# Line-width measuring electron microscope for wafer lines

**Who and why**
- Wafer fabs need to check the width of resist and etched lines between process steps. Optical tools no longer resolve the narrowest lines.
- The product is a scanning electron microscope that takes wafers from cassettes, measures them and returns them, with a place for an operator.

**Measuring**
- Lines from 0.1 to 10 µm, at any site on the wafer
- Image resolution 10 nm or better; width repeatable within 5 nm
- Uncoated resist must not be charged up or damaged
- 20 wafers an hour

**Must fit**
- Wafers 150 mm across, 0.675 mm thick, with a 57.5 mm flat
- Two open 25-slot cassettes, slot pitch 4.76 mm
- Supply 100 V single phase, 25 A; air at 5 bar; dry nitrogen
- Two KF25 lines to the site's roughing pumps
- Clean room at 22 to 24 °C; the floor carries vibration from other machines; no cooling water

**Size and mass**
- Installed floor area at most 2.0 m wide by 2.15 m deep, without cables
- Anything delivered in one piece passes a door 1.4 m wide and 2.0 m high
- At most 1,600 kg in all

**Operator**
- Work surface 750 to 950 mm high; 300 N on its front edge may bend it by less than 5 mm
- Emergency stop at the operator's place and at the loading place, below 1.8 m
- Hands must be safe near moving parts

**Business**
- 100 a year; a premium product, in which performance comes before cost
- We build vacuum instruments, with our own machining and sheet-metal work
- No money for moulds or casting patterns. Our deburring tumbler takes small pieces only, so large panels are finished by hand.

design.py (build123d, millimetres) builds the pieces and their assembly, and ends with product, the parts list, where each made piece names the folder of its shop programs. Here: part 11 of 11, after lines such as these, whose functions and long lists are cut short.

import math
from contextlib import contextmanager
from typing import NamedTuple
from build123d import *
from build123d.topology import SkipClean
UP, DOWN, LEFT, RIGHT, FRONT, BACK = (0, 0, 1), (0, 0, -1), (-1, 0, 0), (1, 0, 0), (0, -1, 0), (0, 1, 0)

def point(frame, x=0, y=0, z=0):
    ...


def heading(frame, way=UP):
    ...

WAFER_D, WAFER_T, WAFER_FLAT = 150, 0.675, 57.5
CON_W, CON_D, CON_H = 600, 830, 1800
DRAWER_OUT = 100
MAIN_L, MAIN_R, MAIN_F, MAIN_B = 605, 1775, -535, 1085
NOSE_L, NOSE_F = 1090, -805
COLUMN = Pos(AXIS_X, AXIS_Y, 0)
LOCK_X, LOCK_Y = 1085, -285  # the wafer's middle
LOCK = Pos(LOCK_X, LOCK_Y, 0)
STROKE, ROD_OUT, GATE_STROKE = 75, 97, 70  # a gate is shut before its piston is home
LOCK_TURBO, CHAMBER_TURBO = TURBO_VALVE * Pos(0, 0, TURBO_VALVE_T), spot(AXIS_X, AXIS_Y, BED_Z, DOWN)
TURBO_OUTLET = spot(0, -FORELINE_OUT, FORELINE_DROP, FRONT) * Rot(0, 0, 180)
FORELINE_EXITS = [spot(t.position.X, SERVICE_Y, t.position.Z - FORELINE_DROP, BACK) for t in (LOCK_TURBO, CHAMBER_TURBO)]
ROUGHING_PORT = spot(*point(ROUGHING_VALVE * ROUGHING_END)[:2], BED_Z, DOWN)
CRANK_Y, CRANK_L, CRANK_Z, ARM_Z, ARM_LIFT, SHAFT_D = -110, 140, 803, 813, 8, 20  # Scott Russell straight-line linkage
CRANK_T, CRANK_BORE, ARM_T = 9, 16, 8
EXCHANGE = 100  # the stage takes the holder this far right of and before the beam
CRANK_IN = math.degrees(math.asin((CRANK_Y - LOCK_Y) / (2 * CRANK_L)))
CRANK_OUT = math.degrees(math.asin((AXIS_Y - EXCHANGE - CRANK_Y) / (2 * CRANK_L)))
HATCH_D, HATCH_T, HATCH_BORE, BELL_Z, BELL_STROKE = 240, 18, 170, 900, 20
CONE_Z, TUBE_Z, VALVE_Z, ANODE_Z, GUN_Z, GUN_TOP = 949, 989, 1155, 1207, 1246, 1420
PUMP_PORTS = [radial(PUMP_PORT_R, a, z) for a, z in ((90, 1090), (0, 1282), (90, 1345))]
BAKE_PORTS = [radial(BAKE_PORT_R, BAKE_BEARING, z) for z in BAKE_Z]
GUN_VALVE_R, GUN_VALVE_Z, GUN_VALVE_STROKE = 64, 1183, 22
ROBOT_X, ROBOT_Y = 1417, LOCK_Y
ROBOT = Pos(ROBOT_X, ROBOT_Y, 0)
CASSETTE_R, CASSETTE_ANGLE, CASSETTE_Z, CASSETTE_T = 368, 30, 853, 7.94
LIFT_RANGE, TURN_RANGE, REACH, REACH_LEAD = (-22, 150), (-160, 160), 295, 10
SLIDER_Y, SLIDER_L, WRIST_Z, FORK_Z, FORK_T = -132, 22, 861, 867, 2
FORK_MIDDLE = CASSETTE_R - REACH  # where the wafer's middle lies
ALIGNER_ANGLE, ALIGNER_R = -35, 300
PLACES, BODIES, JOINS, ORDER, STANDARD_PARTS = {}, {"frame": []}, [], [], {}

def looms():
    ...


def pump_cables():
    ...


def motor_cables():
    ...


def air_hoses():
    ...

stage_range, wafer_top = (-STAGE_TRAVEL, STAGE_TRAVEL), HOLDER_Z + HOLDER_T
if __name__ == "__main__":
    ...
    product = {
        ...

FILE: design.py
        "tools": [
            {"on": "Wafer holder-1", "at": point(COLUMN, z=wafer_top), "payload_kg": 0.03},
            {"on": "Exchange arm-1", "at": point(LOCK, z=ARM_Z + ARM_T), "payload_kg": 0.65},
            {"on": "Wafer fork-1", "at": point(ROBOT, 0, FORK_MIDDLE, FORK_Z + FORK_T), "payload_kg": 0.03},
        ],
        # Mains 100 V 25 A: inlet > filter > breaker > contactor > fused terminals. The safety relay, behind its 2 A fuse, pulls the contactor in with the last green key,
        #   and drops it with either stop button or any of the tower's four cover switches. The HV module runs only while its loop through the gun's plugs is closed.
        #   100 V: transformer for monitor 150 W and workstation 250 W; three DC supplies; through the power link and the outlet box, turbo controllers 2 x 350 W,
        #   ion pump supply 100 W and from it the aperture heater 10 W and, only while the drives stand, the bake heater 150 W and the gun's band 250 W.
        #   15 V 8 A (supply 2): backplane and cards; from the cards the lens coils 2 x 1 A, scan and stigmator coils, preamplifier and microscope.
        #   24 V 12 A (supply 1): fans, HV module, and through the vacuum board the valves, gauges, meters, keys, switches, sensors, light curtains and their relay.
        #   24 V 12 A (supply 3): motor drivers. 1: stage y with brake, exchange arm. 2: reach, suction. 3: lift with brake, turn. 4: stage x with brake, aligner.
        #   The curtain relay enables drivers 2 and 3 and holds the blocking valves open: at a broken beam or without power, gates, pins, bell and arm lift stay
        #   where they are. Without power the gun, turbo, roughing and foreline valves shut.
        #   The workstation feeds both disk drives and the switch panel; its RS-485 bus reaches HV module, vacuum board, drivers and turbo controllers.
        #   5 kV 20 mA: ion pumps. Air 5 bar: union > regulator > isolators and manifold > cylinders and ejector. Nitrogen: union > vent valve.
        #   Vacuum: chamber > turbo pump > foreline valve > foreline. Lock > roughing valve > foreline down to 0.1 mbar, then through turbo valve and turbo pump.
        "harnesses": pump_cables() + motor_cables() + air_hoses() + looms(),
        "carries": [{"on": ["Desk top-1"], "newtons": 300}],
        "order": ORDER,
        "show": [
            {"move": {"robot turn": 180 - CASSETTE_ANGLE, "robot lift": 80, "stage x": -60, "stage y": 60}, "seconds": 0.9},
            {"move": {"robot reach": REACH, "stage x": 60}, "seconds": 0.5},
            {"move": {"robot reach": 0, "gun valve": GUN_VALVE_STROKE}, "seconds": 0.5},
            {"move": {"robot turn": ALIGNER_ANGLE, "robot lift": 3, "inner gate": GATE_STROKE, "stage x": EXCHANGE, "stage y": -EXCHANGE}, "seconds": 0.8},
            {"move": {"robot reach": ALIGNER_R - FORK_MIDDLE, "exchange": CRANK_IN + CRANK_OUT}, "seconds": 0.5},
            {"move": {"robot reach": 0, "aligner": 360, "exchange": 0}, "seconds": 0.5},
            {"move": {"robot turn": 90, "robot lift": -14, "inner gate": 0, "stage x": 0, "stage y": 0}, "seconds": 0.6},
            {"move": {"outer gate": GATE_STROKE, "wafer pins": STROKE, "gun valve": 0}, "seconds": 0.3},
            {"move": {"robot reach": ROBOT_X - LOCK_X - FORK_MIDDLE, "vacuum door": 100, "drive door": 100, "drawer": DRAWER_OUT}, "seconds": 0.7},
            {"move": {"robot lift": -20}, "seconds": 0.2},
            {"move": {"robot reach": 0}, "seconds": 0.3},
            {"move": {"outer gate": 0, "centring bell": BELL_STROKE}, "seconds": 0.3},
            {"move": {"centring bell": 0, "wafer pins": 0, "robot turn": 0, "robot lift": 0, "vacuum door": 0, "drive door": 0, "drawer": 0}, "seconds": 0.6},
        ],
        "spec": {
            "grams": 1420000,
            "size": [None, MAIN_B - NOSE_F, CON_H],
            "volts": 100, "watts": 2100, "wafer": WAFER_D, "mbar": 1e-6, "range_c": [22, 24],
            "hot": {"Bake band-1": 200, "Bake heater-1": 150, "Aperture heater-1": 150},
            "vacuum": ["Chamber-1", "Chamber lid-1", "Lock body-1", "Lock top-1", "Lock hatch-1", "Objective body-1",
                       "Condenser body-1", "Valve section-1", "Anode section-1", "Gun chamber-1", "Gun flange-1"],
            "flows": [{"of": "air", "bar": 0, "in": point(mouth), "out": point(FORELINE_EXITS[k]), "bore": 20}
                      for mouth, k in ((ROUGHING_PORT, 0), (LOCK_TURBO * TURBO_OUTLET, 0), (CHAMBER_TURBO * TURBO_OUTLET, 1))],
            "mates": [
                ["Gun chamber-1", "CF100 flange", point(COLUMN, z=GUN_TOP), UP],
                ["Pump nipple-2", "CF40 flange", point(COLUMN * PUMP_PORTS[1]), RIGHT],
                ["Bake nipple-2", "CF16 flange", point(COLUMN * BAKE_PORTS[1]), heading(BAKE_PORTS[1])],
                ["Foreline flange-2", "KF25 flange"],
                ["Foreline flange-4", "KF25 flange"],
                ["Lock body-1", "slit 200"],
                ["Wafer holder-1", "wafer pocket 150"],
            ],
        },
    }
